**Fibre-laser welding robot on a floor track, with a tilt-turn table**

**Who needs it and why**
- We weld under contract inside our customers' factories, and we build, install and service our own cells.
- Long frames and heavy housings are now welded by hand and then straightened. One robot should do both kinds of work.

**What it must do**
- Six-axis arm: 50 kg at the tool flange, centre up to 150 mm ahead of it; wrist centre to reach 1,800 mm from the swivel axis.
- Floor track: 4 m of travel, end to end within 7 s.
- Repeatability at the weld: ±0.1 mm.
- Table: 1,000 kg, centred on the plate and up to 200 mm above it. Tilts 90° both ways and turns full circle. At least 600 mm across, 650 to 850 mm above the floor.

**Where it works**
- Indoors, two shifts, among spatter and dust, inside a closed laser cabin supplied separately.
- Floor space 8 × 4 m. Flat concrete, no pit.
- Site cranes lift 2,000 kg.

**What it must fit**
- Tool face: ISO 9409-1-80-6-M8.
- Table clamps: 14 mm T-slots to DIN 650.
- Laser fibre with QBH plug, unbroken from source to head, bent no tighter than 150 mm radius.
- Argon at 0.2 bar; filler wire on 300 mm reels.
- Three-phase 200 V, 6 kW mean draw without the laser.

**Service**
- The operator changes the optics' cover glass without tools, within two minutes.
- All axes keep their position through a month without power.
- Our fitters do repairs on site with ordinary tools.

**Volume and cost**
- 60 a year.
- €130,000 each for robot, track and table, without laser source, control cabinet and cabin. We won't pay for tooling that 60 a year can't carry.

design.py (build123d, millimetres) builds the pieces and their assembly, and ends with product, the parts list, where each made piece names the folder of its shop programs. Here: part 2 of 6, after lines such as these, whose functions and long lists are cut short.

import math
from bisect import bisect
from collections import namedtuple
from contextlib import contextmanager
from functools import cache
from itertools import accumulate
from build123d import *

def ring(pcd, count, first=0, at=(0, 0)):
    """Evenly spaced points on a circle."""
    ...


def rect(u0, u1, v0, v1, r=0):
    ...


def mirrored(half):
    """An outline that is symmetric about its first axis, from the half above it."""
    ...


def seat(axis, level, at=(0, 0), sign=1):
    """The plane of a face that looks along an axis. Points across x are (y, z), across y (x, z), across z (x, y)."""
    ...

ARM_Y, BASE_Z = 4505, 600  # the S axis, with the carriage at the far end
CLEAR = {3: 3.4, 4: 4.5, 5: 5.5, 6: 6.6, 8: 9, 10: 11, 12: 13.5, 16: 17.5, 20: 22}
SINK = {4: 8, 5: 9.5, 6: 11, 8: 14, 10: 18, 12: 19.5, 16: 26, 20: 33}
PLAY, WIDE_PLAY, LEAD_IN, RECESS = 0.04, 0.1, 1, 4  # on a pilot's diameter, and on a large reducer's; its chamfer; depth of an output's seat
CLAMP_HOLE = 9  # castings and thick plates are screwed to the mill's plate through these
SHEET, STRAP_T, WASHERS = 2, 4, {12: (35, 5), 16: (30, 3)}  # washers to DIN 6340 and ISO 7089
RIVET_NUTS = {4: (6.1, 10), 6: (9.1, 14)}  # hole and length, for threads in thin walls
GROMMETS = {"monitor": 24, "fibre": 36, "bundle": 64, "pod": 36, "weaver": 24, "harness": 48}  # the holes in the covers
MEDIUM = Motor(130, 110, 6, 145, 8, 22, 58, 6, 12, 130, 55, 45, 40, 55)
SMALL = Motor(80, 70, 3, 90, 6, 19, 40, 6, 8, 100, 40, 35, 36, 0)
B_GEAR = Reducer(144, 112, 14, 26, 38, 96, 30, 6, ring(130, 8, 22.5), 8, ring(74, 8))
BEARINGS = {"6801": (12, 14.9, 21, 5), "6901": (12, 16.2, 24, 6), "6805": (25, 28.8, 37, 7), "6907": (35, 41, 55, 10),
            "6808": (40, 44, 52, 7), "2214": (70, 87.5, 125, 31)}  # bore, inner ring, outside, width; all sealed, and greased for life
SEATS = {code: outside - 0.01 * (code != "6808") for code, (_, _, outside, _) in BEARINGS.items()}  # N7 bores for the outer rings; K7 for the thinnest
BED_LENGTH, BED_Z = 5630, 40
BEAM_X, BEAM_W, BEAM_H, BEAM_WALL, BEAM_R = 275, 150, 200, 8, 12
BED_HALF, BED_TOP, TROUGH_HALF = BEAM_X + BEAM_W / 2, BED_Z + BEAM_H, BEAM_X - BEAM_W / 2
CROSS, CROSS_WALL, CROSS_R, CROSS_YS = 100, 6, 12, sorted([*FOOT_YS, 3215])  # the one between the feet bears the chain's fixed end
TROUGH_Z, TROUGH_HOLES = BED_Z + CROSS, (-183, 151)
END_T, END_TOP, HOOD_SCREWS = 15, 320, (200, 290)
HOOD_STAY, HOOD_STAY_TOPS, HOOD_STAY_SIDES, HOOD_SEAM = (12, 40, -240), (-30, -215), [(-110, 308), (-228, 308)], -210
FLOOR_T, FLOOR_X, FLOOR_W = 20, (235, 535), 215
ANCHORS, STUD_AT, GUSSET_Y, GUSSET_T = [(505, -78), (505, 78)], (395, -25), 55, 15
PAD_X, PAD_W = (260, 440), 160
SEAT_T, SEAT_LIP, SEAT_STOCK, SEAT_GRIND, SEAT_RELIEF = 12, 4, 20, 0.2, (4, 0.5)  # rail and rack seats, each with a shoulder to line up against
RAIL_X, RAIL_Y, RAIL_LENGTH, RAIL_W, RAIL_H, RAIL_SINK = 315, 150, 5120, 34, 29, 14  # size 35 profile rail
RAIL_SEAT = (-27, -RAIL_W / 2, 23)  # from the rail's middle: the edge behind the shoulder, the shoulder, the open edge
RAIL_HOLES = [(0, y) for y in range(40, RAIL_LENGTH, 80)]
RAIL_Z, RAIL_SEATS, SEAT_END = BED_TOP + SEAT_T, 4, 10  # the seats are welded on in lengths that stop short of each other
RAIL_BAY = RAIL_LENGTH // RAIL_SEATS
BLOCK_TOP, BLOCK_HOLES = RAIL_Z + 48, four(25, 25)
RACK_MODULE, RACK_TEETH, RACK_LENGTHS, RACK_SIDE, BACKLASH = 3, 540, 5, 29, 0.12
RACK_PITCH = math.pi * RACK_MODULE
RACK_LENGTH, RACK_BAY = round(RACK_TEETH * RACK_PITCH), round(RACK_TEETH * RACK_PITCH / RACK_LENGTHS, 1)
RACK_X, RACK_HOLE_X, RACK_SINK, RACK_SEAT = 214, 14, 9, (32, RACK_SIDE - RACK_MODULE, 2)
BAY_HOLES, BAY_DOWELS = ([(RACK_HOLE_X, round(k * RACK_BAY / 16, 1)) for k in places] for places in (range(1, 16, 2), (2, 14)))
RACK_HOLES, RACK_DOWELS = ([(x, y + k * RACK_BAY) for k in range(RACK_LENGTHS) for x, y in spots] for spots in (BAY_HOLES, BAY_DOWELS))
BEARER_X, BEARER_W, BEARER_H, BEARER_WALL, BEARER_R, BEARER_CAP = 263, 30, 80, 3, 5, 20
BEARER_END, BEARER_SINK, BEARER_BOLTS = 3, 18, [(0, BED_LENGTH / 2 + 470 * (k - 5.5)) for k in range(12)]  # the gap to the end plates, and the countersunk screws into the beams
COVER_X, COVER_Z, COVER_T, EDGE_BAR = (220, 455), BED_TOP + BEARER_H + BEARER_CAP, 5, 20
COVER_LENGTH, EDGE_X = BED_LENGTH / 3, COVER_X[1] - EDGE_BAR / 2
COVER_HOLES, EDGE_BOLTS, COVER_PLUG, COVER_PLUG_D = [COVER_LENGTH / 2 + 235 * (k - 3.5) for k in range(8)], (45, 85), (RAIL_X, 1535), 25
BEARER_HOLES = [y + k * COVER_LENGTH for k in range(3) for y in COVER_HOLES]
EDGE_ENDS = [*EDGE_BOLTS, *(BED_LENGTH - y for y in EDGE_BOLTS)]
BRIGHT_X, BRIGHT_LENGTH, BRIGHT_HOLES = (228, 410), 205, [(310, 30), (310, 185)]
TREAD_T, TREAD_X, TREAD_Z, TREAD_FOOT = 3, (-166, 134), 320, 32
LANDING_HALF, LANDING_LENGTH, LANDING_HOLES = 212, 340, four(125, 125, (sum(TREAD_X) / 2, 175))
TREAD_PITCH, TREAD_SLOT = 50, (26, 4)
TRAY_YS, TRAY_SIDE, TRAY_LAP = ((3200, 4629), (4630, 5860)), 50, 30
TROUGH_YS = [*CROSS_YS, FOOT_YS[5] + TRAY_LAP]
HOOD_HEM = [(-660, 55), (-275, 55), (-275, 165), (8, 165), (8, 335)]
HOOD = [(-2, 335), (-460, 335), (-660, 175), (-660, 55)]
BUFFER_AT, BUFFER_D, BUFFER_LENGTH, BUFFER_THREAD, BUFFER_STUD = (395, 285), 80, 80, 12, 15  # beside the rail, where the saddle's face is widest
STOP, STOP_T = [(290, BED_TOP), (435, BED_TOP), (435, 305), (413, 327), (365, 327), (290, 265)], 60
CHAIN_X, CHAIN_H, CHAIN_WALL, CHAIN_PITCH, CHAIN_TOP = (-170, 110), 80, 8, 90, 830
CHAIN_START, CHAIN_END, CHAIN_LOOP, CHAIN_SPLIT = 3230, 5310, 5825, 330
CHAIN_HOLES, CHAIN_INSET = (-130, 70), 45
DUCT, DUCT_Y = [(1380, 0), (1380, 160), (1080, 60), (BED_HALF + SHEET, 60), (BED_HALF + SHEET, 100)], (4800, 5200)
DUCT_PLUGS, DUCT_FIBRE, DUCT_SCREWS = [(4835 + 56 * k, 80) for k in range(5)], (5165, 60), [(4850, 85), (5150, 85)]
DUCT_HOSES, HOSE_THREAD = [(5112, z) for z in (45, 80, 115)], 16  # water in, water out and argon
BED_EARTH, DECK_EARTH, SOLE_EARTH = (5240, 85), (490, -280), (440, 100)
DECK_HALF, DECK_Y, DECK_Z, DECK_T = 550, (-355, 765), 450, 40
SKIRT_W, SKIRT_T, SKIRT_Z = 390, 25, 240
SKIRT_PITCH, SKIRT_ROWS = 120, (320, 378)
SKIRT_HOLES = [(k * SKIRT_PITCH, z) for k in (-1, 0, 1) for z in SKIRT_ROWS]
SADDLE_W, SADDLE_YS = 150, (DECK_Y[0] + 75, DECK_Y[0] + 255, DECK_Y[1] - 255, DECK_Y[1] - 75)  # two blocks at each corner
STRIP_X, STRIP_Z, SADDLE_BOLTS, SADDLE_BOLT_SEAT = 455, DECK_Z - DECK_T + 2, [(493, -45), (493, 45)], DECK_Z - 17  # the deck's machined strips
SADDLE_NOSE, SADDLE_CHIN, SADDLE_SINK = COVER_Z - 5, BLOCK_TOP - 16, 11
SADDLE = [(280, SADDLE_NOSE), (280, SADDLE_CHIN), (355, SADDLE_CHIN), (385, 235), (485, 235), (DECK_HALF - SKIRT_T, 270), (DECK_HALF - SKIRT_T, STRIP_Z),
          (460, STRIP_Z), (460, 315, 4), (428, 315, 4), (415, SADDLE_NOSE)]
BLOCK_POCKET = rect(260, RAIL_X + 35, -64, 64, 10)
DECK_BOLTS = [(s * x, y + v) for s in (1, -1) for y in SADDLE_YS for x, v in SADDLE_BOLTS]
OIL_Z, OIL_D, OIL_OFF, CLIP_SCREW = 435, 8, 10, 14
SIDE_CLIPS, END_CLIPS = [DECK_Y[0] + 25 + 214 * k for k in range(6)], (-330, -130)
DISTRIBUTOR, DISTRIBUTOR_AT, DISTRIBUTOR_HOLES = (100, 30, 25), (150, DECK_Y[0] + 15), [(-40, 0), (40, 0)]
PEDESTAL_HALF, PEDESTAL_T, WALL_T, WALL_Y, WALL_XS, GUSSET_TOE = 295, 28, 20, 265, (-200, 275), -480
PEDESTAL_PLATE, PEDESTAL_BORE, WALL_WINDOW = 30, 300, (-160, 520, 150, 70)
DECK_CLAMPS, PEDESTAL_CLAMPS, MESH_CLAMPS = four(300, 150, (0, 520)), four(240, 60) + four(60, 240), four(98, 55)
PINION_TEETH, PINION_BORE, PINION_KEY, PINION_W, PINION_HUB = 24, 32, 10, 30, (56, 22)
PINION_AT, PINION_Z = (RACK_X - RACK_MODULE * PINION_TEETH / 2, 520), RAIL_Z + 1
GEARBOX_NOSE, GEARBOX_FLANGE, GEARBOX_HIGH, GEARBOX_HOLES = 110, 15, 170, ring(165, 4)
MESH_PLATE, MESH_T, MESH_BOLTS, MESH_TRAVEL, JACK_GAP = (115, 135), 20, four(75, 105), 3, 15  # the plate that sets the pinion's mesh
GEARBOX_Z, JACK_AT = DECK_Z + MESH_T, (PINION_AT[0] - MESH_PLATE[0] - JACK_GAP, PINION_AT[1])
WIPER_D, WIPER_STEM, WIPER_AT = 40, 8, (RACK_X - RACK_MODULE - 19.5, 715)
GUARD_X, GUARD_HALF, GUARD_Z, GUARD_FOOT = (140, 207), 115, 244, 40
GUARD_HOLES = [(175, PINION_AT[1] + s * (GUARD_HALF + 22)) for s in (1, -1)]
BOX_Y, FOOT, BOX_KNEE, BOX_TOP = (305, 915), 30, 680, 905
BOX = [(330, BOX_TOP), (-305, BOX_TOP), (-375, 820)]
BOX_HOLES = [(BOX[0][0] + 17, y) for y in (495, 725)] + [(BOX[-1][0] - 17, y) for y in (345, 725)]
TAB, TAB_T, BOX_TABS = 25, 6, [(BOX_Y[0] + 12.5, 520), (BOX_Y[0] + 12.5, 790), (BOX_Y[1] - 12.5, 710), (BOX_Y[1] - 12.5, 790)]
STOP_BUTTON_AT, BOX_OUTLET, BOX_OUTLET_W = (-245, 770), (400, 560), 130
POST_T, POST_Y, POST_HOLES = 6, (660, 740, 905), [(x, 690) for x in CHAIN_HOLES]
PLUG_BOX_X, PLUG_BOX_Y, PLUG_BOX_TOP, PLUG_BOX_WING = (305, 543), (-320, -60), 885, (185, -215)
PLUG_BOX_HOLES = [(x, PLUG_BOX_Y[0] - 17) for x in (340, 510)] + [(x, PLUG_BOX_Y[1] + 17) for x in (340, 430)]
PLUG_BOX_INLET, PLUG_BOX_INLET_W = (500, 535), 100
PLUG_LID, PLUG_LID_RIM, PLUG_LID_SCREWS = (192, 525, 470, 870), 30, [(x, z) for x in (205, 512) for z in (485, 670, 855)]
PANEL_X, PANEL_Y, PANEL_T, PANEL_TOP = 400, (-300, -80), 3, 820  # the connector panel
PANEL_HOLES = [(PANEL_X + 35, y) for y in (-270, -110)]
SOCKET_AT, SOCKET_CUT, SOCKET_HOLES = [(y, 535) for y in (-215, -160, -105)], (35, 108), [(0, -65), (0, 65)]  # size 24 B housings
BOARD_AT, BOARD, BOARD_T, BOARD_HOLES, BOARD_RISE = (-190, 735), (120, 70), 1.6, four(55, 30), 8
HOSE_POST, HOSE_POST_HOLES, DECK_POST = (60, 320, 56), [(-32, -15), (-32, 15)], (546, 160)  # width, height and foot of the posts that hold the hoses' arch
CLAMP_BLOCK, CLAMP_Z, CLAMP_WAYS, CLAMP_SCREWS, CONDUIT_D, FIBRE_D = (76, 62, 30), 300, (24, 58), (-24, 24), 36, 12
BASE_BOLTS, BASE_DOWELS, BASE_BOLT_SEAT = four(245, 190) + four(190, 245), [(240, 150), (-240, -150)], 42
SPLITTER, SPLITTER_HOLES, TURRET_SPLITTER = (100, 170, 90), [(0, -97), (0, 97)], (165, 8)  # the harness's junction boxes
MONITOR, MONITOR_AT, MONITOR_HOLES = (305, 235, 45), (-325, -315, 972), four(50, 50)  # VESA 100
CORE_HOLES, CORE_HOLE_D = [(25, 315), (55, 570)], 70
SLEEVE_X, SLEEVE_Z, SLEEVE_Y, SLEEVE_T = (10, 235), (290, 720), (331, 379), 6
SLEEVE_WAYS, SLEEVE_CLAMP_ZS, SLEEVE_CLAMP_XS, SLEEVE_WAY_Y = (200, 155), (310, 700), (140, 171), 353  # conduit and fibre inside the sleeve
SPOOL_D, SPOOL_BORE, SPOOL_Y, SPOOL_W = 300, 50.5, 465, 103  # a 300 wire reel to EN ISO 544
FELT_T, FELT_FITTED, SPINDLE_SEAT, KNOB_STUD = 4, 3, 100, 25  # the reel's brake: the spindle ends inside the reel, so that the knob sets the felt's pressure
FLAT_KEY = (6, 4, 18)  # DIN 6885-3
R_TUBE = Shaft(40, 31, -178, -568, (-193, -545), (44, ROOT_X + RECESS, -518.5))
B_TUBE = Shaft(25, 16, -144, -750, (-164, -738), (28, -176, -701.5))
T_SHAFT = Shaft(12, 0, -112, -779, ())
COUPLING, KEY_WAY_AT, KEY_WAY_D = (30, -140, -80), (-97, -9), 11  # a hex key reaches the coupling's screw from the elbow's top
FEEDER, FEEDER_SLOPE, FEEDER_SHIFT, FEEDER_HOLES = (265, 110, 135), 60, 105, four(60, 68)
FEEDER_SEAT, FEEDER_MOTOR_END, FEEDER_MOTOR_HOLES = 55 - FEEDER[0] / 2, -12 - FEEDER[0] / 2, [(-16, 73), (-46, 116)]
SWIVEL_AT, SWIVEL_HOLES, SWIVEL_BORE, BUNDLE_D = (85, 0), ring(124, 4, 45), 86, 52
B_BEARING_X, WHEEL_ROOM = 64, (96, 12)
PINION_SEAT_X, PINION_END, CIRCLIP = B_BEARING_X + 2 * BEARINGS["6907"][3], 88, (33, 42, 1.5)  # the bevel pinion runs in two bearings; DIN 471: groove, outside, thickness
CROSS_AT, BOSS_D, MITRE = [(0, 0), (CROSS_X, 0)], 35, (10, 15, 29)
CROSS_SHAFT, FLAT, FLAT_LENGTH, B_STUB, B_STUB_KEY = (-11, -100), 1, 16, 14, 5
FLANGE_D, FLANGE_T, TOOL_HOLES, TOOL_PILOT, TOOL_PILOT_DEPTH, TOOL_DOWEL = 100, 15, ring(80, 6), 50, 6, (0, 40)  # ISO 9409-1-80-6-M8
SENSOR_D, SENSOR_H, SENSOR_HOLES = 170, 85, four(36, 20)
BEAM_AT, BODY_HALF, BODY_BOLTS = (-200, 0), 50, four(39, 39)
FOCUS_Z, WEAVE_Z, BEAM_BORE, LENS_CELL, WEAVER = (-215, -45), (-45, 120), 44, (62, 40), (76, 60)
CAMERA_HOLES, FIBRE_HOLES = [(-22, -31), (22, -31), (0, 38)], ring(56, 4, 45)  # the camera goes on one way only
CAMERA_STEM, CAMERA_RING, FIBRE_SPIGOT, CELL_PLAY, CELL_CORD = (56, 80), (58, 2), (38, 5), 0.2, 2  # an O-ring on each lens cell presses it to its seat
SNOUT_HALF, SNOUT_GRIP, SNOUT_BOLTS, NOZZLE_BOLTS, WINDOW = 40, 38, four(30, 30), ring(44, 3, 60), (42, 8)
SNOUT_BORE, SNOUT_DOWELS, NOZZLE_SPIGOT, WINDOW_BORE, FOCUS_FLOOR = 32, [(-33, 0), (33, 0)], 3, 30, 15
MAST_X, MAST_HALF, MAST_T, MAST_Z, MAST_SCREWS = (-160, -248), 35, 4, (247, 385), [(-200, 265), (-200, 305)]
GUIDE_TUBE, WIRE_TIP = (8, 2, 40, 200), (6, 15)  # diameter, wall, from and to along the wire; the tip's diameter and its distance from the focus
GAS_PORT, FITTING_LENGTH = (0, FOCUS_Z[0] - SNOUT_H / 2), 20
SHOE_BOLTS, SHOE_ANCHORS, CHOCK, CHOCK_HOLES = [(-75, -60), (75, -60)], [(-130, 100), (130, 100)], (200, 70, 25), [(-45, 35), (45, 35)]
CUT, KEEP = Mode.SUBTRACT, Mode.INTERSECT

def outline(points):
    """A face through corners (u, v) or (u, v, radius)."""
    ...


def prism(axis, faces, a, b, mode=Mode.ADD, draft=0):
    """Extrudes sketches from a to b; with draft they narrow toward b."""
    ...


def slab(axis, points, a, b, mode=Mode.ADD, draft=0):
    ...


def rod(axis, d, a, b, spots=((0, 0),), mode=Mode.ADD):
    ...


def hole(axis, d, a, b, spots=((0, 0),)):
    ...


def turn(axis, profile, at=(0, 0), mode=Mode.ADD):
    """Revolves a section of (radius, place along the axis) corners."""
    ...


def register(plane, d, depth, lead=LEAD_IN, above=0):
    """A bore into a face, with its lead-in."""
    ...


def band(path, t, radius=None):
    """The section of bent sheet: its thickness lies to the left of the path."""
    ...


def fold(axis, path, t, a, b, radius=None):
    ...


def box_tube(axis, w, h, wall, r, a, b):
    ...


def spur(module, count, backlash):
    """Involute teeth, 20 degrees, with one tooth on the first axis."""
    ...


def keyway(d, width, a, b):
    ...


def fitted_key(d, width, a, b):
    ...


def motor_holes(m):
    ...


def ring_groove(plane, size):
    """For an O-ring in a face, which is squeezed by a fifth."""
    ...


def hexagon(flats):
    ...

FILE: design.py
def make_input_shaft(g, stub=0, reach=0):
    """A wrist reducer's input, in bearings of its own: hollow, or with a stub for a bevel gear."""
    with BuildPart() as shaft:
        rod("z", g.bore - 0.06, 2 - g.nose, g.high - 2)
        rod("z", g.bore + 6, 10, 20)
        if stub:
            rod("z", stub, 2 - g.nose, -reach)
            slab("z", rect(stub / 2 - FLAT, stub, -stub, stub), -reach, -g.nose - 1, CUT)
            if g is B_GEAR:
                slab("z", rect(-stub / 2 - 2, 0, 0.01 - B_STUB_KEY / 2, B_STUB_KEY / 2 - 0.01), -reach, -g.nose - 1, Mode.ADD)
        else:
            hole("z", R_TUBE.d, -g.nose, g.high)
            keyway(R_TUBE.d, FLAT_KEY[0], -g.nose, g.high)
    return shaft.part


def make_gearbox_case():
    """The track's planetary gearbox; z = 0 is the face of its flange."""
    with BuildPart() as case:
        rod("z", GEARBOX_NOSE - PLAY, -118, GEARBOX_HIGH - 40)
        slab("z", [(u, v, 14) for u, v in ring(206, 4)], 0, GEARBOX_FLANGE)
        slab("z", rect(-65, 65, -65, 65, 8), GEARBOX_HIGH - 40, GEARBOX_HIGH)
        hole("z", CLEAR[10], 0, GEARBOX_FLANGE, GEARBOX_HOLES)
        hole("z", 40.06, -118, 60)
        hole("z", 80.1, -20.05, 60)
        hole("z", MEDIUM.hub + 2, 60, GEARBOX_HIGH)
        hole("z", MEDIUM.pilot, GEARBOX_HIGH, GEARBOX_HIGH - MEDIUM.nose - 1)
        hole("z", MEDIUM.bolt, GEARBOX_HIGH, GEARBOX_HIGH - 18, motor_holes(MEDIUM))
    return case.part


def make_gearbox_output():
    low, shoulder = PINION_Z - GEARBOX_Z, PINION_Z + PINION_W + PINION_HUB[1] - GEARBOX_Z
    with BuildPart() as output:
        turn("z", [(0, low), (PINION_BORE / 2, low), (PINION_BORE / 2, shoulder), (20, shoulder), (20, -20), (40, -20), (40, 59.95), (21, 59.95), (21, 41), (0, 41)])
        fitted_key(PINION_BORE, PINION_KEY, low + 2, shoulder - 2)
    return output.part


# The spiral bevel gears are bought as lapped pairs. Each pair stands as a unit, drawn as its pitch cones without shims
# Their rooms are filled with grease through one plug until it shows at the other; the housings' joints are made with flange sealant
def make_mitre_gear():
    """One of a 1:1 pair; the apex is the origin."""
    toe, heel, end = MITRE
    with BuildPart() as gear:
        turn("z", [(6, toe), (toe - 0.3, toe), (heel - 0.3, heel), (12, heel + 2), (12, end - 2), (8, end - 2), (8, end), (6, end)])
        slab("z", rect(6.02 - FLAT, 7, -4, 4), toe + 2, toe + FLAT_LENGTH)  # the bore is a D
        hole("x", 4, 0, 12, [(0, 22)])
    return gear.part


def make_bevel_pinion():
    """Located by its own two bearings; the B tube slides in its bore."""
    r, hub, groove = SEATS["6801"] / 2, BEARINGS["6907"][0] / 2, CIRCLIP[0] / 2
    with BuildPart() as pinion:
        turn("z", [(r, 34), (16.7, 34), (21.7, 44), (21, 46), (21, 62), (20, 62), (20, B_BEARING_X), (hub, B_BEARING_X), (hub, PINION_END), (12.52, PINION_END), (12.52, 39.5), (9, 39.5), (9, 39), (r, 39)])
        turn("z", rect(groove, hub, PINION_SEAT_X, PINION_SEAT_X + CIRCLIP[2] + 0.1), mode=CUT)
        keyway(B_TUBE.d, FLAT_KEY[0], 42, PINION_END)
    return pinion.part


def make_bevel_wheel():
    with BuildPart() as wheel:
        turn("z", [(B_STUB / 2, 17.3), (34, 17.3), (44, 22.3), (44, 25), (15, 25), (15, 33), (B_STUB / 2, 33)])
        slab("z", rect(-B_STUB / 2 - 2.3, 0, -B_STUB_KEY / 2, B_STUB_KEY / 2), 17, 33, CUT)
        hole("x", 4, 0, 15, [(0, 29)])
    return wheel.part


def make_coupling():
    d, front, back = COUPLING
    with BuildPart() as coupling:
        rod("z", d, front, back)
        hole("z", T_SHAFT.d, front, back)
        hole("z", SMALL.shaft, T_SHAFT.start + 1, back)
        keyway(SMALL.shaft, SMALL.key, T_SHAFT.start + 1, back)
        slab("z", rect(-d, 0, -0.5, 0.5), front, back, CUT)
    return coupling.part


# ---- Bought parts of the track
def rail_section(play=0):
    w = RAIL_W / 2 + play
    half = [(0, w), (9 + play, w), (12 + play, w - 4), (18 - play, w - 4), (21 - play, w), (RAIL_H + play, w)]
    return [(v, u) for u, v in mirrored(half)]


def make_rail():
    with BuildPart() as rail:
        slab("y", rail_section(), 0, RAIL_LENGTH)
        hole("z", CLEAR[8], 0, RAIL_H, RAIL_HOLES)
        hole("z", SINK[8], RAIL_H - RAIL_SINK, RAIL_H, RAIL_HOLES)
    return rail.part


def make_block():
    top = BLOCK_TOP - RAIL_Z
    with BuildPart() as block:
        slab("y", rect(-35, 35, 7.5, top), -40, 40)
        slab("y", rect(-34, 34, 7.5, top - 1), -56, 56)  # end caps with scrapers
        slab("y", rail_section(0.04), -56, 56, CUT)
        hole("z", 8, top, top - 13, BLOCK_HOLES)
    return block.part


def make_rack():
    """The pitch line is x = 0, and each end lies in a gap. Five stock lengths, butted with a mounting rack, are drawn as one with straight teeth"""
    m, flank = RACK_MODULE, math.tan(math.radians(20))
    half = lambda x: RACK_PITCH / 4 + BACKLASH / 2 - x * flank
    root, back = 1.25 * m, RACK_SIDE - m
    tooth = [(root, half(root)), (-m, half(-m)), (-m, RACK_PITCH - half(-m)), (root, RACK_PITCH - half(root))]
    teeth = [(x, y + k * RACK_PITCH) for k in range(RACK_TEETH) for x, y in tooth]
    with BuildPart() as rack:
        slab("z", [(back, 0), (root, 0), *teeth, (root, RACK_LENGTH), (back, RACK_LENGTH)], 0, RACK_SIDE)
        hole("z", CLEAR[8], 0, RACK_SIDE, RACK_HOLES)
        hole("z", SINK[8], RACK_SIDE - RACK_SINK, RACK_SIDE, RACK_HOLES)
        hole("z", 8, 0, RACK_SIDE, RACK_DOWELS)
    return rack.part


def make_lubricator():
    """Screwed into the deck, z = 0; its stem feeds the felt that wipes the rack, and its side outlet the line to the blocks."""
    with BuildPart() as lubricator:
        turn("z", [(0, PINION_Z - DECK_Z), (WIPER_STEM / 2, PINION_Z - DECK_Z), (WIPER_STEM / 2, -20), (8, -20), (8, 0), (14, 0), (14, 15), (25, 25), (25, 110, 6), (0, 110)])
    return lubricator.part


def make_wiper():
    with BuildPart() as wiper:
        rod("z", WIPER_D, 0, RACK_SIDE - 1)
        hole("z", WIPER_STEM - 0.2, 0, RACK_SIDE - 1)
    return wiper.part


def make_distributor():
    length, w, h = DISTRIBUTOR
    with BuildPart() as distributor:
        slab("z", rect(-length / 2, length / 2, -w / 2, w / 2, 2), 0, h)
        rod("z", 10, h, h + 8, [(14 * (k - 1.5), v) for k in range(4) for v in (-7, 7)])  # one outlet for each block
        hole("z", CLEAR[5], 0, h, DISTRIBUTOR_HOLES)
    return distributor.part


def make_pipe_clip():
    """The pipe runs along x, over the origin."""
    with BuildPart() as clip:
        slab("x", [(-CLIP_SCREW - 7, 0), (7, 0), (7, OIL_OFF + 7, 7), (-7, OIL_OFF + 7, 7), (-7, 4), (-CLIP_SCREW - 7, 4)], -6, 6)
        hole("x", OIL_D, -6, 6, [(0, OIL_OFF)])
        hole("z", CLEAR[5], 0, 4, [(0, -CLIP_SCREW)])
    return clip.part


def make_cover_plug():
    """Its fingers catch under the cover."""
    r, barb, low = COVER_PLUG_D / 2 - 0.1, 0.45, -COVER_T - 3
    with BuildPart() as plug:
        turn("z", [(0, 0), (r - 0.8, 0), (r - 0.8, low), (r - 0.2, low), (r + barb, -COVER_T - 0.6), (r + barb, -COVER_T), (r, -COVER_T), (r, 0), (r + 1.6, 0), (r + 1.6, 0.6), (r - 2, 1.2), (0, 1.2)])
        for angle in range(0, 180, 45):
            prism("z", [Rot(0, 0, angle) * outline(rect(-r - 1, r + 1, -1.5, 1.5))], low, 0, CUT)
    return plug.part


def make_buffer():
    with BuildPart() as buffer:
        turn("z", [(0, 0), (BUFFER_D / 2, 0), (BUFFER_D / 2, BUFFER_LENGTH, 5), (0, BUFFER_LENGTH)])
        rod("z", BUFFER_THREAD, 0, -BUFFER_STUD)
    return buffer.part


@cache
def chain_loop():
    """A cable chain of 90 pitch, lying in its loop; y and z are the track's."""
    low = TROUGH_Z + TREAD_T
    r, mid = (CHAIN_TOP - low) / 2, (CHAIN_TOP + low) / 2
    path = lambda inset: [(CHAIN_START, low + inset), (CHAIN_LOOP + r - inset, low + inset), (CHAIN_LOOP + r - inset, CHAIN_TOP - inset), (CHAIN_END, CHAIN_TOP - inset)]
    links = [Pos(y, low + CHAIN_H / 2) for y in range(CHAIN_LOOP, CHAIN_START + CHAIN_PITCH, -CHAIN_PITCH)]
    links += [Pos(y, CHAIN_TOP - CHAIN_H / 2) for y in range(CHAIN_LOOP, CHAIN_END + CHAIN_PITCH, -CHAIN_PITCH)]
    links += [Pos(CHAIN_LOOP, mid) * Rot(0, 0, a) * Pos(0, CHAIN_H / 2 - r) for a in range(18, 180, 18)]
    inside = CHAIN_X[0] + CHAIN_WALL, CHAIN_X[1] - CHAIN_WALL
    with BuildPart() as chain:
        fold("x", path(0), CHAIN_H, *CHAIN_X, r - CHAIN_H)
        slab("x", band(path(CHAIN_WALL), CHAIN_H - 2 * CHAIN_WALL, r - CHAIN_H + CHAIN_WALL), *inside, CUT)
        prism("x", [link * outline(rect(-14, 14, -CHAIN_H / 2 - 2, CHAIN_H / 2 + 2)) for link in links], *inside, CUT)
        for y, z in ((CHAIN_START + CHAIN_INSET, low), (CHAIN_END + CHAIN_INSET, CHAIN_TOP - CHAIN_H)):
            hole("z", CLEAR[6], z, z + CHAIN_WALL, [(x, y) for x in CHAIN_HOLES])
            hole("z", 18, z + CHAIN_WALL, z + CHAIN_H, [(x, y) for x in CHAIN_HOLES])
    return chain.part


def make_chain(upper):
    """The chain rolls on its links; it is drawn as the run that lies in the tray and the run that the carriage draws"""
    with BuildPart() as run:
        add(chain_loop())
        slab("x", rect(CHAIN_START, 2 * CHAIN_LOOP, *((CHAIN_SPLIT + 0.5, CHAIN_TOP) if upper else (0, CHAIN_SPLIT))), *CHAIN_X, KEEP)
    return run.part


# ---- Bought electrics and welding gear
def make_socket():
    """A latched multi-pole bulkhead connector with its plug in; z = 0 is the panel."""
    w, h = SOCKET_CUT[0] / 2, SOCKET_CUT[1] / 2
    with BuildPart() as socket:
        slab("z", rect(-22, 22, -70, 70, 5), 0, 4)
        slab("z", rect(1 - w, w - 1, 1 - h, h - 1, 3), -22, 0)
        slab("z", rect(-21, 21, -58, 58, 5), 4, 28)
        slab("z", rect(-20, 20, -57, 57, 8), 28, 66, draft=5)
        slab("z", rect(-26, 26, -20, 20, 2), 16, 36)  # latch
        rod("z", 32, 66, 80)
        hole("z", CLEAR[4], 0, 4, SOCKET_HOLES)
    return socket.part


def make_bulkhead(d, bore, high):
    """A fitting through sheet that lies from z = 0 down."""
    with BuildPart() as fitting:
        rod("z", d, -14, high)
        slab("z", hexagon(d + 6), 0, 7)
        hole("z", bore, -14, high)
    return fitting.part


def make_bulkhead_nut(d):
    with BuildPart() as nut:
        slab("z", hexagon(d + 6), 0, -6)
        hole("z", d, 0, -6)
    return nut.part


def make_hose_clamp():
    """Two rubber-lined halves round conduit and fibre, drawn as one; x = 0 is its post"""
    length, w, h = CLAMP_BLOCK
    with BuildPart() as clamp:
        slab("z", rect(0, length, -w / 2, w / 2, 1), -h / 2, h / 2)
        for x, d in zip(CLAMP_WAYS, (CONDUIT_D, FIBRE_D)):
            hole("z", d, -h / 2, h / 2, [(x, 0)])
        hole("x", CLEAR[6], 0, length, [(y, 0) for y in CLAMP_SCREWS])
    return clamp.part


def make_stop_switch():
    with BuildPart() as switch:
        turn("z", [(0, -45), (10, -45), (10, -12), (11, -12), (11, 0), (30, 0), (30, 3), (15, 3), (15, 16), (0, 16)])
    return switch.part


def make_stop_nut():
    with BuildPart() as nut:
        slab("z", hexagon(27), 0, -5)
        hole("z", 22, 0, -5)
    return nut.part


def make_splitter():
    """A junction box with a screw lug at each end."""
    w, length, high = SPLITTER
    with BuildPart() as box:
        slab("z", rect(-w / 2, w / 2, -length / 2, length / 2, 6), 0, high)
        slab("z", rect(-15, 15, -length / 2 - 22, length / 2 + 22, 6), 0, 4)
        hole("z", CLEAR[6], 0, 4, SPLITTER_HOLES)
    return box.part


def make_stop_knob():
    with BuildPart() as knob:
        turn("z", [(0, 16), (12, 16), (12, 24), (20, 26), (20, 36, 6), (0, 39)])
    return knob.part


def make_standoff():
    with BuildPart() as standoff:
        rod("z", 4.2, 0, BOARD_RISE + PANEL_T)
        hole("z", 3, 0, BOARD_RISE + PANEL_T)
    return standoff.part


def make_core_plug():
    r = CORE_HOLE_D / 2
    with BuildPart() as plug:
        turn("z", [(0, -2), (r - 4, -2), (r - 4, -12), (r - 1, -12), (r + 0.3, -9), (r + 0.3, -6), (r, -6), (r, 1, 1), (0, 1)])
    return plug.part


def make_grommet(d, t=SHEET):
    """For a hole of that diameter in sheet that lies from z = 0 down."""
    r = d / 2
    with BuildPart() as grommet:
        turn("z", [(r - 3, 3, 1), (r + 4, 3, 2), (r + 4, 0), (r, 0), (r, -t), (r + 1, -t), (r - 1, -t - 3), (r - 3, -t - 3, 1)])
    return grommet.part


def make_monitor():
    w, h, t = MONITOR
    with BuildPart() as monitor:
        slab("x", rect(-w / 2, w / 2, -h / 2, h / 2, 8), -t, 0)
        slab("x", rect(20 - w / 2, w / 2 - 20, 22 - h / 2, h / 2 - 20), -t, 5 - t, CUT)
        hole("x", 4, 0, -10, MONITOR_HOLES)
    return monitor.part


def make_screen():
    w, h, t = MONITOR
    with BuildPart() as screen:
        slab("x", rect(22 - w / 2, w / 2 - 22, 24 - h / 2, h / 2 - 22), 3 - t, 5 - t)
    return screen.part


def make_spool():
    r, bore = SPOOL_D / 2, SPOOL_BORE / 2
    with BuildPart() as spool:
        turn("z", [(bore, 0), (r, 0), (r, 6), (100, 6), (100, SPOOL_W - 6), (r, SPOOL_W - 6), (r, SPOOL_W), (bore, SPOOL_W)])
        prism("z", [Rot(0, 0, a) * outline([(45, -12, 5), (92, -34, 8), (92, 34, 8), (45, 12, 5)]) for a in range(0, 360, 60)], SPOOL_W, 8, CUT)
    return spool.part


def make_wire_coil():
    with BuildPart() as coil:
        turn("z", rect(100, SPOOL_D / 2 - 12, 6, SPOOL_W - 6))
    return coil.part


def make_brake_washer():
    with BuildPart() as washer:
        rod("z", 76, 0, FELT_T)
        hole("z", 12.5, 0, FELT_T)
    return washer.part


def make_spool_knob():
    with BuildPart() as knob:
        turn("z", [(0, -KNOB_STUD), (6, -KNOB_STUD), (6, 0), (38, 0), (38, 5), (12, 8), (12, 18), (26, 20), (26, 32, 4), (0, 32)])
    return knob.part


def make_feeder():
    length, w, h = FEEDER
    with BuildPart() as feeder:
        slab("y", rect(-length / 2, length / 2, 0, h, 4), -w / 2, w / 2)
        slab("z", rect(-75, 75, -77, 77, 4), 0, 4)
        slab("y", rect(-length / 2, FEEDER_SEAT, 55, h), -w / 2, -5, CUT)
        hole("z", CLEAR[6], 0, 4, FEEDER_HOLES)
        hole("x", 30, FEEDER_SEAT, FEEDER_SEAT + 20, [(-32, 95)])
        hole("x", 5, FEEDER_SEAT, FEEDER_SEAT + 12, FEEDER_MOTOR_HOLES)
        rod("x", 16, -length / 2 - 14, length / 2 + 14, [(25, 95)])  # liner couplings
    return feeder.part


def make_feeder_motor():
    _, w, h = FEEDER
    with BuildPart() as motor:
        slab("x", rect(-w / 2 - 8, -5, 62, h - 8, 10), FEEDER_SEAT, FEEDER_MOTOR_END)
        rod("x", 30 - PLAY, FEEDER_SEAT, FEEDER_SEAT + 15, [(-32, 95)])
        hole("x", CLEAR[5], FEEDER_SEAT, FEEDER_MOTOR_END, FEEDER_MOTOR_HOLES)
    return motor.part


def make_swivel():
    """The turning clamp that holds the head's bundle on the elbow."""
    with BuildPart() as swivel:
        turn("z", [(SWIVEL_BORE / 2, 0), (72, 0), (72, 8), (54, 8), (54, 20), (SWIVEL_BORE / 2, 20)])
        for side in (-1, 1):
            slab("y", [(-24, 20), (24, 20), (-22, 92, 8), (-56, 62, 8)], side * 40, side * 47)
            turn("z", [(0, 8), *((5 + 3 * (k % 2), 8 + 4 * k) for k in range(17)), (8, 74), (8, 78), (0, 78)], (0, side * 63))  # centring spring on its post
        collar = Plane((-40, 0, 72), (0, 1, 0), (-1, 0, 1.2))
        slab(collar, rect(-41, 41, -36, 36, 20), -12, 12)
        hole(collar, BUNDLE_D + 6, -12, 12)
        hole("z", CLEAR[6], 0, 8, SWIVEL_HOLES)
    return swivel.part


def make_sensor():
    """The collision sensor between flange and head: its spigot and dowel hole fit ISO 9409-1-80-6-M8."""
    r, pilot = SENSOR_D / 2, (TOOL_PILOT - PLAY) / 2
    with BuildPart() as sensor:
        turn("z", [(0, 4), (pilot, 4), (pilot, 0), (52, 0), (52, -10), (r - 6, -10), (r - 6, -22), (r, -22), (r, -62, 3), (62, -66), (62, -SENSOR_H), (0, -SENSOR_H)])
        hole("z", CLEAR[8], 0, -SENSOR_H, TOOL_HOLES)
        hole("z", SINK[8], -19, -SENSOR_H, TOOL_HOLES)
        hole("z", 8, 0, -10, [TOOL_DOWEL])
        hole("z", 8, -SENSOR_H, 18 - SENSOR_H, SENSOR_HOLES)
    return sensor.part


def cell_ring(d):
    return d - 8, CELL_CORD


def make_lens(d, high):
    """A coated silica lens in its cell."""
    r = (d - PLAY) / 2
    with BuildPart() as lens:
        turn("z", [(0, 0.2 * high), (r - 6, 0.4 * high), (r - 6, 0), (r, 0), (r, high), (r - 6, high), (r - 6, 0.6 * high), (0, 0.8 * high)])
        ring_groove(seat("z", high + CELL_PLAY), cell_ring(d))
    return lens.part


def make_cover_glass():
    """A plane window in its sealing ring."""
    d, high = WINDOW
    with BuildPart() as glass:
        rod("z", d - PLAY, 0, high)
        for face, pane in ((0, 3), (high, high - 3)):
            hole("z", WINDOW_BORE, face, pane)
    return glass.part


def make_weaver():
    """A hollow-shaft motor that spins a wedge lens."""
    with BuildPart() as weaver:
        rod("z", WEAVER[0] + PLAY, 0, WEAVER[1])
        hole("z", BEAM_BORE, 0, 25)
        hole("z", BEAM_BORE, 33, WEAVER[1])
    return weaver.part


def mirror_plane():
    return Plane((0, 0, -BODY_HALF), (1, 0, 0), (0, 1, 1))


def make_camera():
    """A camera on the holder of its mirror. The beam passes along y, through the holder's cross bore."""
    d, length = CAMERA_STEM
    with BuildPart() as camera:
        slab("z", rect(-22, 22, -22, 22, 4), 0, 70)
        slab("z", rect(-34, 34, -38, 45, 4), 0, 4)
        rod("z", d - PLAY, 0, -length)
        hole("y", BEAM_BORE, -d, d, [(0, -BODY_HALF)])
        hole("z", 30, -BODY_HALF, -4)
        hole("z", CLEAR[4], 0, 4, CAMERA_HOLES)
        ring_groove(seat("z", 0, sign=-1), CAMERA_RING)
    return camera.part


def make_mirror():
    """Lets the laser through, and turns the weld's own light to the camera."""
    with BuildPart() as glass:
        rod("y", BEAM_BORE, -BEAM_BORE, BEAM_BORE, [(0, -BODY_HALF)])
        slab(mirror_plane(), rect(-50, 50, -50, 50), 0, -3, KEEP)
    return glass.part


def make_thumb_screw():
    with BuildPart() as screw:
        turn("z", [(0, -16), (2.5, -16), (2.5, 0), (5, 0), (5, 7.5), (10, 7.5), (10, 11.5), (0, 11.5)])
    return screw.part


def make_sleeve_clamp():
    """Two rubber-lined halves round conduit and fibre, drawn as one"""
    back, half = SLEEVE_Y[1] - SLEEVE_T, CLAMP_BLOCK[2] / 2
    with BuildPart() as clamp:
        slab("z", rect(SLEEVE_CLAMP_XS[0] - 8, SLEEVE_WAYS[0] + 22, 2 * SLEEVE_WAY_Y - back - 2, back, 2), -half, half)
        for x, d in zip(SLEEVE_WAYS, (CONDUIT_D, FIBRE_D)):
            hole("z", d, -half, half, [(x, SLEEVE_WAY_Y)])
        hole("y", 6, back, back - 14, [(x, 0) for x in SLEEVE_CLAMP_XS])
    return clamp.part


def make_gas_fitting():
    with BuildPart() as fitting:
        turn("z", [(0, -10), (5, -10), (5, 0), (7, 0), (7, FITTING_LENGTH - 3), (6, FITTING_LENGTH), (0, FITTING_LENGTH)])
        slab("z", hexagon(15), 0, 7)
        hole("z", 6, -10, FITTING_LENGTH)
    return fitting.part


def make_wire_tip():
    """Leads the wire to the weld; z is its distance from the focus."""
    (d, tip), shoulder = WIRE_TIP, GUIDE_TUBE[2]
    with BuildPart() as wire_tip:
        turn("z", [(0.55, tip), (1.5, tip), (d / 2, tip + 8), (d / 2, shoulder), (2.5, shoulder), (2.5, shoulder + 7), (2, shoulder + 7), (0.55, shoulder + 3)])
    return wire_tip.part


def make_bundle_clamp():
    with BuildPart() as clamp:
        slab("z", rect(-34, 34, -MAST_HALF, MAST_HALF, 6), -22, 40)
        hole("z", BUNDLE_D + 1, -22, 40)
        hole("y", 8, -MAST_HALF, MAST_HALF)
    return clamp.part


def make_fibre_socket():
    """The bayonet socket for the fibre's QBH plug."""
    r, depth = (FIBRE_SPIGOT[0] - PLAY) / 2, FIBRE_SPIGOT[1]
    with BuildPart() as socket:
        turn("z", [(8, 0.5 - depth), (r, 0.5 - depth), (r, 0), (34, 0), (34, 6), (20, 6), (20, 40), (16, 42), (16, 70), (8, 70)])
        hole("z", CLEAR[4], 0, 6, FIBRE_HOLES)
    return socket.part


# ---- Track
def make_beam():
    """Tapped for a cover bearer on top and underneath, so that it is turned over for the other side."""
    with BuildPart() as beam:
        box_tube("y", BEAM_W, BEAM_H, BEAM_WALL, BEAM_R, 0, BED_LENGTH)
        hole("x", 6, 0, BEAM_W, [(y, z - BED_Z - BEAM_H / 2) for y, z in (*DUCT_SCREWS, BED_EARTH)])
        for side in (-1, 1):
            hole("z", 8, 0, side * BEAM_H, moved(BEARER_BOLTS, (side * (BEARER_X - BEAM_X), 0)))
    return beam.part


def make_cross_member():
    with BuildPart() as member:
        box_tube("x", CROSS, CROSS, CROSS_WALL, CROSS_R, -TROUGH_HALF, TROUGH_HALF)
        hole("z", 6, 0, CROSS, [(x, y) for x in TROUGH_HOLES for y in (0, TRAY_LAP)])
    return member.part


def make_end_plate():
    half = [(BED_HALF, BED_Z), (BED_HALF, END_TOP), (TROUGH_HALF, END_TOP), (TROUGH_HALF, TROUGH_Z - 12, 10)]
    with BuildPart() as plate:
        slab("y", half + [(-x, *rest) for x, *rest in half[::-1]], -END_T / 2, END_T / 2)
        for side in (-1, 1):
            hole("x", 6, side * BED_HALF, side * (BED_HALF - 16), [(0, z) for z in HOOD_SCREWS])
    return plate.part


def make_floor_plate():
    with BuildPart() as plate:
        slab("z", rect(*FLOOR_X, -FLOOR_W / 2, FLOOR_W / 2, 4), 0, FLOOR_T)
        hole("z", 18, 0, FLOOR_T, ANCHORS)
        hole("z", 20, 0, FLOOR_T, [STUD_AT])
    return plate.part


def make_foot():
    with BuildPart() as foot:
        slab("z", rect(*PAD_X, -PAD_W / 2, PAD_W / 2, 4), FLOOR_T, BED_Z)
        hole("z", CLEAR[20], FLOOR_T, BED_Z, [STUD_AT])
    return foot.part


def make_foot_gusset():
    with BuildPart() as gusset:
        slab("y", [(0, 0), (85, 0), (85, 15), (15, 165), (0, 165)], -GUSSET_T / 2, GUSSET_T / 2)
    return gusset.part


def seat_section(edges):
    (back, shoulder, front), low = edges, SEAT_T - SEAT_RELIEF[1]
    land = shoulder + math.copysign(SEAT_RELIEF[0] + SEAT_GRIND, front - back)
    return [(back, 0), (front, 0), (front, SEAT_T), (land, SEAT_T), (land, low), (shoulder, low), (shoulder, SEAT_T + SEAT_LIP), (back, SEAT_T + SEAT_LIP)]


def make_rail_seat():
    """Seat and shoulder are cut on the welded bed, so that both rails and the rack lie level and parallel."""
    with BuildPart() as bar:
        slab("y", seat_section(RAIL_SEAT), SEAT_END, RAIL_BAY - SEAT_END)
        hole("z", 8, 0, SEAT_T, [(x, y) for x, y in RAIL_HOLES if y < RAIL_BAY])
    return bar.part

def make_rack_seat():
    with BuildPart() as bar:
        slab("y", seat_section(RACK_SEAT), SEAT_END, round(RACK_BAY) - SEAT_END)
        hole("z", 8, 0, SEAT_T, BAY_HOLES + BAY_DOWELS)
    return bar.part


def make_cover_bearer():
    with BuildPart() as bearer:
        box_tube("y", BEARER_W, BEARER_H, BEARER_WALL, BEARER_R, BEARER_END, BED_LENGTH - BEARER_END)
        hole("z", CLEAR[8], -BEARER_H, BEARER_H, BEARER_BOLTS)
    return bearer.part


def make_bearer_cap():
    with BuildPart() as cap:
        slab("z", rect(-BEARER_W / 2, BEARER_W / 2, 0, BED_LENGTH), -BEARER_CAP, 0)
        hole("z", 8, 0, -14, [(0, y) for y in BEARER_HOLES])
        hole("z", CLEAR[8], 0, -BEARER_CAP, BEARER_BOLTS)
        for at in BEARER_BOLTS:
            turn("z", [(0, 0), (BEARER_SINK / 2, 0), (0, -BEARER_SINK / 2)], at, CUT)
    return cap.part


def make_edge_bar():
    """Stiffens the covers' free edge, and ties the three together."""
    with BuildPart() as bar:
        slab("z", rect(-EDGE_BAR / 2, EDGE_BAR / 2, 0, BED_LENGTH), -EDGE_BAR, 0)
        hole("z", 5, 0, -12, [(0, y) for y in BEARER_HOLES])
        hole("z", 8, 0, -EDGE_BAR, [(0, y) for y in EDGE_ENDS])
    return bar.part


def make_rail_cover(end):
    """Flat, so that it is turned over for the other side and the other end."""
    half = COVER_LENGTH / 2
    with BuildPart() as cover:
        slab("z", rect(*COVER_X, 0.5 - half, half - 0.5, 2), -COVER_T / 2, COVER_T / 2)
        for x, d in ((BEARER_X, 8), (EDGE_X, 5)):
            hole("z", CLEAR[d], -COVER_T, COVER_T, [(x, y - half) for y in COVER_HOLES])
        if end:
            hole("z", 5, -COVER_T, COVER_T, [(x, y - half) for x, y in BRIGHT_HOLES])
            hole("z", CLEAR[8], -COVER_T, COVER_T, [(EDGE_X, y - half) for y in EDGE_BOLTS])
            hole("z", COVER_PLUG_D, -COVER_T, COVER_T, [(COVER_PLUG[0], COVER_PLUG[1] - half)])
    return cover.part


def make_kick_plate():
    with BuildPart() as plate:
        slab("z", [(BRIGHT_X[0], 2, 3), (BRIGHT_X[1], 2, 3), (BRIGHT_X[1], BRIGHT_LENGTH, 40), (BRIGHT_X[0], BRIGHT_LENGTH, 3)], -SHEET / 2, SHEET / 2)
        hole("z", CLEAR[5], -SHEET, SHEET, BRIGHT_HOLES)
        hole("z", CLEAR[16], -SHEET, SHEET, [(BEARER_X, COVER_HOLES[0])])
    return plate.part


def tread_pattern(columns, rows):
    """Slots that lean left and right in turn, on the tread's grid."""
    length, w = TREAD_SLOT
    slot, middle = outline(rect(-length / 2, length / 2, -w / 2, w / 2)), sum(TREAD_X) / 2
    return [Pos(middle + TREAD_PITCH * (i - (columns - 1) / 2), TREAD_PITCH * (j + 0.5)) * Rot(0, 0, 45 + 90 * (i + j)) * slot for i in range(columns) for j in rows]


def make_tread(start, end):
    (left, right), low = TREAD_X, TROUGH_Z + TREAD_T
    with BuildPart() as tread:
        fold("y", [(right + TREAD_FOOT, low), (right, low), (right, TREAD_Z), (left, TREAD_Z), (left, low), (left - TREAD_FOOT, low)], TREAD_T, start, end)
        hole("z", CLEAR[6], TROUGH_Z, low, [(x, y) for x in TROUGH_HOLES for y in TROUGH_YS if start < y < end])
        if start < LANDING_LENGTH:
            hole("z", RIVET_NUTS[6][0], TREAD_Z, TREAD_Z - TREAD_T, LANDING_HOLES)
        prism("z", tread_pattern(5, range(math.ceil(max(start, LANDING_LENGTH) / TREAD_PITCH), (end + 1) // TREAD_PITCH)), TREAD_Z + 1, TREAD_Z - TREAD_T - 1, CUT)
    return tread.part


def make_landing():
    with BuildPart() as landing:
        slab("z", rect(-LANDING_HALF, LANDING_HALF, 0, LANDING_LENGTH, 3), 0, TREAD_T)
        prism("z", tread_pattern(7, range(LANDING_LENGTH // TREAD_PITCH)), 0, TREAD_T, CUT)
        hole("z", CLEAR[6], 0, TREAD_T, LANDING_HOLES)
    return landing.part


def make_chain_tray(start, end):
    left, right = TREAD_X[0] - TREAD_FOOT, TREAD_X[1] + TREAD_FOOT
    with BuildPart() as tray:
        fold("y", [(left, TRAY_SIDE), (left, 0), (right, 0), (right, TRAY_SIDE)], TREAD_T, start, end)
        hole("z", CLEAR[6], 0, TREAD_T, [(x, y) for x in TROUGH_HOLES for y in TROUGH_YS if start < y < end])
        if start < CHAIN_START:
            hole("z", RIVET_NUTS[6][0], 0, TREAD_T, [(x, CHAIN_START + CHAIN_INSET) for x in CHAIN_HOLES])
    return tray.part


def eased(path, radius=2 * SHEET):
    """A bent sheet's outside line, for the plate that closes its end."""
    return [path[0], *((*p, radius) for p in path[1:-1]), path[-1]]


def hood_top_screws():
    return [(s * (BED_HALF - HOOD_STAY[0] / 2), y) for s in (1, -1) for y in HOOD_STAY_TOPS]


def make_hood():
    with BuildPart() as hood:
        fold("x", HOOD, SHEET, -BED_HALF, BED_HALF)
        hole("z", CLEAR[6], HOOD[0][1], HOOD[0][1] - SHEET, hood_top_screws())
    return hood.part


def make_hood_stay():
    (t, high, tip), top = HOOD_STAY, HOOD[0][1] - SHEET
    with BuildPart() as stay:
        slab("x", rect(tip, -END_T, top - high, top), -t / 2, t / 2)
        hole("z", 6, top, top - 14, [(0, y) for y in HOOD_STAY_TOPS])
        hole("x", 6, -t, t, HOOD_STAY_SIDES)
    return stay.part


def make_hood_side():
    with BuildPart() as side:
        slab("x", eased(HOOD)[1:-1] + HOOD_HEM, -SHEET / 2, SHEET / 2)
        hole("x", CLEAR[6], -SHEET, SHEET, [(-END_T / 2, z) for z in HOOD_SCREWS] + HOOD_STAY_SIDES)
        slab("x", rect(HOOD_SEAM - 0.5, HOOD_SEAM + 0.5, 0, HOOD[0][1] - 12), -SHEET, SHEET, CUT)
    return side.part


def make_stop_block():
    """Tapped on both faces, so that it serves both ends of both beams."""
    with BuildPart() as block:
        slab("y", STOP, -STOP_T / 2, STOP_T / 2)
        for side in (-1, 1):
            hole("y", BUFFER_THREAD, side * STOP_T / 2, side * (STOP_T / 2 - BUFFER_STUD - 4), [BUFFER_AT])
    return block.part


def socket_cutout(plane):
    slab(plane, rect(-SOCKET_CUT[0] / 2, SOCKET_CUT[0] / 2, -SOCKET_CUT[1] / 2, SOCKET_CUT[1] / 2, 3), 1, -5, CUT)
    hole(plane, RIVET_NUTS[4][0], 1, -5, SOCKET_HOLES)


def make_floor_duct():
    with BuildPart() as duct:
        fold("y", DUCT, SHEET, *DUCT_Y)
        for at in DUCT_PLUGS:
            socket_cutout(seat("x", DUCT[0][0], at))
        hole("x", GROMMETS["fibre"], DUCT[0][0], DUCT[0][0] - SHEET, [DUCT_FIBRE])
        hole("x", HOSE_THREAD + 0.5, DUCT[0][0], DUCT[0][0] - SHEET, DUCT_HOSES)
        hole("x", CLEAR[6], BED_HALF, BED_HALF + SHEET, DUCT_SCREWS)
    return duct.part


def make_duct_side():
    with BuildPart() as side:
        slab("y", [*eased(DUCT[:-1]), (DUCT[-1][0], 0)], -SHEET / 2, SHEET / 2)
    return side.part


# ---- Carriage
def deck_blank():
    with BuildPart() as blank:
        slab("z", rect(-DECK_HALF, DECK_HALF, *DECK_Y, 8), DECK_Z - DECK_T, DECK_Z)
        hole("z", GEARBOX_NOSE + 2 * MESH_TRAVEL + 2, DECK_Z - DECK_T, DECK_Z, [PINION_AT])
    return blank.part


def moved(spots, at, sign=1):
    return [(at[0] + sign * u, at[1] + sign * v) for u, v in spots]


def make_deck():
    low = DECK_Z - DECK_T
    with BuildPart() as deck:
        add(deck_blank())
        for side in (-1, 1):
            slab("z", rect(side * STRIP_X, side * DECK_HALF, *DECK_Y), low, STRIP_Z, CUT)
        hole("z", CLEAR[16], low, DECK_Z, DECK_BOLTS)
        hole("z", SINK[16], SADDLE_BOLT_SEAT, DECK_Z, DECK_BOLTS)
        hole("z", CLAMP_HOLE, low, DECK_Z, DECK_CLAMPS)
        hole("z", 16, DECK_Z, low, [WIPER_AT, *moved([(-v, u) for u, v in CHOCK_HOLES], JACK_AT)])
        hole("z", 12, DECK_Z, DECK_Z - 26, moved(MESH_BOLTS, PINION_AT))
        hole("z", 8, DECK_Z, DECK_Z - 20, POST_HOLES + moved(HOSE_POST_HOLES, DECK_POST))
        hole("z", 6, DECK_Z, DECK_Z - 16, BOX_HOLES + PLUG_BOX_HOLES + PANEL_HOLES + [DECK_EARTH])
        hole("z", 6, low, low + 14, GUARD_HOLES)
        hole("z", 5, low, low + 13, moved(DISTRIBUTOR_HOLES, DISTRIBUTOR_AT))
        hole("x", 5, -DECK_HALF, 12 - DECK_HALF, [(y, OIL_Z - CLIP_SCREW) for y in SIDE_CLIPS])
        hole("y", 5, DECK_Y[0], DECK_Y[0] + 12, [(x, OIL_Z - CLIP_SCREW) for x in END_CLIPS])
    return deck.part


def make_skirt():
    with BuildPart() as skirt:
        slab("x", rect(8 - SKIRT_W / 2, SKIRT_W / 2 - 8, SKIRT_Z, DECK_Z - DECK_T - 1), -SKIRT_T / 2, SKIRT_T / 2)
        hole("x", CLEAR[10], -SKIRT_T, SKIRT_T, SKIRT_HOLES)
    return skirt.part


def saddle_blank(stock=0):
    with BuildPart() as blank:
        slab("y", [(x, z + stock * (z == STRIP_Z), *r) for x, z, *r in SADDLE], -SADDLE_W / 2, SADDLE_W / 2)
    return blank.part


def make_saddle():
    """Stands under the deck, and reaches in under the rail cover to a guide block."""
    heel, holes = DECK_HALF - SKIRT_T, moved(BLOCK_HOLES, (RAIL_X, 0))
    with BuildPart() as saddle:
        add(saddle_blank())
        slab("z", BLOCK_POCKET, SADDLE_CHIN, BLOCK_TOP, CUT)
        hole("z", CLEAR[8], BLOCK_TOP, SADDLE_NOSE, holes)
        hole("z", SINK[8], SADDLE_NOSE - SADDLE_SINK, SADDLE_NOSE, holes)
        hole("z", 16, STRIP_Z, STRIP_Z - 32, SADDLE_BOLTS)
        hole("x", 10, heel, heel - 18, [(k * SKIRT_PITCH / 2, z) for k in (-1, 0, 1) for z in SKIRT_ROWS])
    return saddle.part


def mesh_plate_blank(bore):
    u, v = MESH_PLATE
    with BuildPart() as blank:
        slab("z", rect(-u, u, -v, v, 8), -MESH_T, 0)
        hole("z", bore, -MESH_T, 0)
    return blank.part


def make_mesh_plate():
    """Carries the gearbox. Its bolts have room across the track, and a jack bolt sets the pinion's backlash."""
    with BuildPart() as plate:
        add(mesh_plate_blank(GEARBOX_NOSE))
        hole("z", 12 + 2 * MESH_TRAVEL - 0.5, -MESH_T, 0, MESH_BOLTS)
        hole("z", 10, -MESH_T, 0, GEARBOX_HOLES)
        hole("z", CLAMP_HOLE, -MESH_T, 0, MESH_CLAMPS)
    return plate.part


def pedestal_blank(t):
    with BuildPart() as blank:
        slab("z", rect(-PEDESTAL_HALF, PEDESTAL_HALF, -PEDESTAL_HALF, PEDESTAL_HALF, 6), -PEDESTAL_T, t - PEDESTAL_T)
        hole("z", PEDESTAL_BORE, -PEDESTAL_T, t - PEDESTAL_T)
    return blank.part


def make_pedestal_top():
    with BuildPart() as top:
        add(pedestal_blank(PEDESTAL_T))
        hole("z", 20, -PEDESTAL_T, 0, BASE_BOLTS)
        hole("z", 12, -PEDESTAL_T, 0, BASE_DOWELS)
        hole("z", CLAMP_HOLE, -PEDESTAL_T, 0, PEDESTAL_CLAMPS)
    return top.part


def make_pedestal_wall(back):
    """A wall under the pedestal's top, from its sloping toe back to x."""
    top = BASE_Z - PEDESTAL_T
    with BuildPart() as wall:
        slab("y", [(GUSSET_TOE, DECK_Z), (back, DECK_Z), (back, top), (5 - PEDESTAL_HALF, top), (GUSSET_TOE, DECK_Z + 12)], -WALL_T / 2, WALL_T / 2)
    return wall.part


def make_cross_wall(window):
    y, z, w, h = WALL_WINDOW
    with BuildPart() as wall:
        slab("x", rect(WALL_T / 2 - WALL_Y, WALL_Y - WALL_T / 2, DECK_Z, BASE_Z - PEDESTAL_T), -WALL_T / 2, WALL_T / 2)
        if window:
            slab("x", rect(y - w / 2, y + w / 2, z - h / 2, z + h / 2, 20), -WALL_T, WALL_T, CUT)
    return wall.part


def make_gear(module, count, backlash, teeth, hub, bore, key, screw, collar=0):
    """A spur gear along z. teeth: from, to; hub: diameter, from, to; screw: the set screw's size and place."""
    ends = min(*teeth, *hub[1:]) - collar, max(*teeth, *hub[1:])
    with BuildPart() as gear:
        prism("z", [spur(module, count, backlash)], *teeth)
        rod("z", *hub)
        if collar:
            rod("z", bore + 3, ends[0], ends[0] + collar)
        register(seat("z", ends[1]), bore, ends[1] - ends[0], 0.5)
        register(seat("z", ends[0], sign=-1), bore, 1, 0.5)
        if key:
            keyway(bore, key, *ends)
        hole("y" if key else "x", screw[0], 0, hub[0], [(0, screw[1])])
    return gear.part


def make_pinion_guard():
    y, top = PINION_AT[1], DECK_Z - DECK_T - SHEET
    half = [(GUARD_HALF + GUARD_FOOT, top), (GUARD_HALF, top), (GUARD_HALF, GUARD_Z)]
    with BuildPart() as guard:
        fold("x", [(y - v, z) for v, z in half] + [(y + v, z) for v, z in half[::-1]], SHEET, *GUARD_X)
        hole("z", CLEAR[6], top, top + SHEET, GUARD_HOLES)
    return guard.part


def cable_notch(at, w):
    """A way for cables that is open below, so that its cover lifts off them."""
    return [(at[0] - w / 2, 0), (at[0] + w / 2, 0), (at[0] + w / 2, at[1] + w / 2, w / 2), (at[0] - w / 2, at[1] + w / 2, w / 2)]


def make_drive_box():
    low = DECK_Z + SHEET
    with BuildPart() as box:
        fold("y", [(BOX[0][0] + FOOT, low), (BOX[0][0], low), *BOX, (BOX[-1][0], low), (BOX[-1][0] - FOOT, low)], SHEET, *BOX_Y)
        slab("x", [(DECK_Y[1], DECK_Z - 1), (BOX_Y[1] + 1, DECK_Z - 1), (BOX_Y[1] + 1, BOX_KNEE), (DECK_Y[1], DECK_Z + 20)], -DECK_HALF, DECK_HALF, CUT)
        hole("z", CLEAR[6], DECK_Z, low, BOX_HOLES)
        hole("z", 22.5, BOX_TOP, BOX_TOP - SHEET, [STOP_BUTTON_AT])
        slab("x", cable_notch(BOX_OUTLET, BOX_OUTLET_W), 0, DECK_HALF, CUT)
        hole("x", CLEAR[6], -DECK_HALF, DECK_HALF, BOX_TABS)
    return box.part


def make_box_end(low, chain):
    with BuildPart() as end:
        slab("y", eased([(BOX[0][0], low), *BOX, (BOX[-1][0], low)]), 0, SHEET)
        if chain:
            slab("y", rect(CHAIN_X[0] - 8, CHAIN_X[1] + 8, low - 10, CHAIN_TOP + 8, 4), 0, SHEET, CUT)
    return end.part


def make_cover_tab():
    with BuildPart() as tab:
        slab("z", rect(-TAB / 2, TAB / 2, -TAB / 2, TAB / 2), -TAB_T, 0)
        hole("z", 6, -TAB_T, 0)
    return tab.part


def make_hose_post():
    """Its clamp lies on the face x = 0."""
    w, high, foot = HOSE_POST
    with BuildPart() as post:
        fold("y", [(-foot, 0), (0, 0), (0, high)], POST_T, -w / 2, w / 2, 8)
        hole("z", CLEAR[8], 0, POST_T, HOSE_POST_HOLES)
        hole("x", 6, 0, -POST_T, [(y, CLAMP_Z) for y in CLAMP_SCREWS])
    return post.part


def make_chain_post():
    toe, upright, tip = POST_Y
    top = CHAIN_TOP - CHAIN_H
    with BuildPart() as post:
        fold("x", [(toe, DECK_Z), (upright, DECK_Z), (upright, top - POST_T), (tip, top - POST_T)], POST_T, *CHAIN_X, 8)
        hole("z", CLEAR[8], DECK_Z, DECK_Z + POST_T, POST_HOLES)
        hole("z", 6, top, top - POST_T, [(x, CHAIN_END - ARM_Y + CHAIN_INSET) for x in CHAIN_HOLES])
    return post.part


def plug_box_path():
    (near, far), low = PLUG_BOX_Y, DECK_Z + SHEET
    return [(far + FOOT, low), (far, low), (far, PLUG_BOX_TOP), (near, PLUG_BOX_TOP), (near, low), (near - FOOT, low)]


def make_plug_box():
    with BuildPart() as box:
        fold("x", plug_box_path()[2:], SHEET, PLUG_BOX_WING[0], PLUG_BOX_X[1])
        slab("z", rect(0, PLUG_BOX_X[0], PLUG_BOX_WING[1], 50, 10), DECK_Z, PLUG_BOX_TOP, CUT)
        hole("z", CLEAR[6], DECK_Z, DECK_Z + SHEET, PLUG_BOX_HOLES)
        slab("y", rect(*(edge + s * PLUG_LID_RIM for edge, s in zip(PLUG_LID, (1, -1, 1, -1))), 10), PLUG_BOX_Y[0], PLUG_BOX_Y[0] + SHEET, CUT)
        hole("y", RIVET_NUTS[4][0], PLUG_BOX_Y[0], PLUG_BOX_Y[0] + SHEET, PLUG_LID_SCREWS)
    return box.part


def make_plug_box_lid():
    with BuildPart() as lid:
        slab("y", rect(*PLUG_LID, 4), -SHEET, 0)
        hole("y", CLEAR[4], -SHEET, 0, PLUG_LID_SCREWS)
    return lid.part


def make_plug_box_back():
    (x, z), reach = PLUG_BOX_INLET, PLUG_BOX_INLET_W / 2
    with BuildPart() as back:
        fold("x", [*plug_box_path()[:2], (PLUG_BOX_Y[1], PLUG_BOX_TOP - SHEET)], SHEET, *PLUG_BOX_X)
        hole("z", CLEAR[6], DECK_Z, DECK_Z + SHEET, PLUG_BOX_HOLES)
        slab("y", rect(x - reach, DECK_HALF + reach, 0, z + reach, 30), PLUG_BOX_Y[1] - SHEET, 0, CUT)
    return back.part


def make_plug_box_end():
    with BuildPart() as end:
        slab("x", eased([(y, z if z > DECK_Z + SHEET else z + 3) for y, z in plug_box_path()[1:-1]]), 0, SHEET)
    return end.part
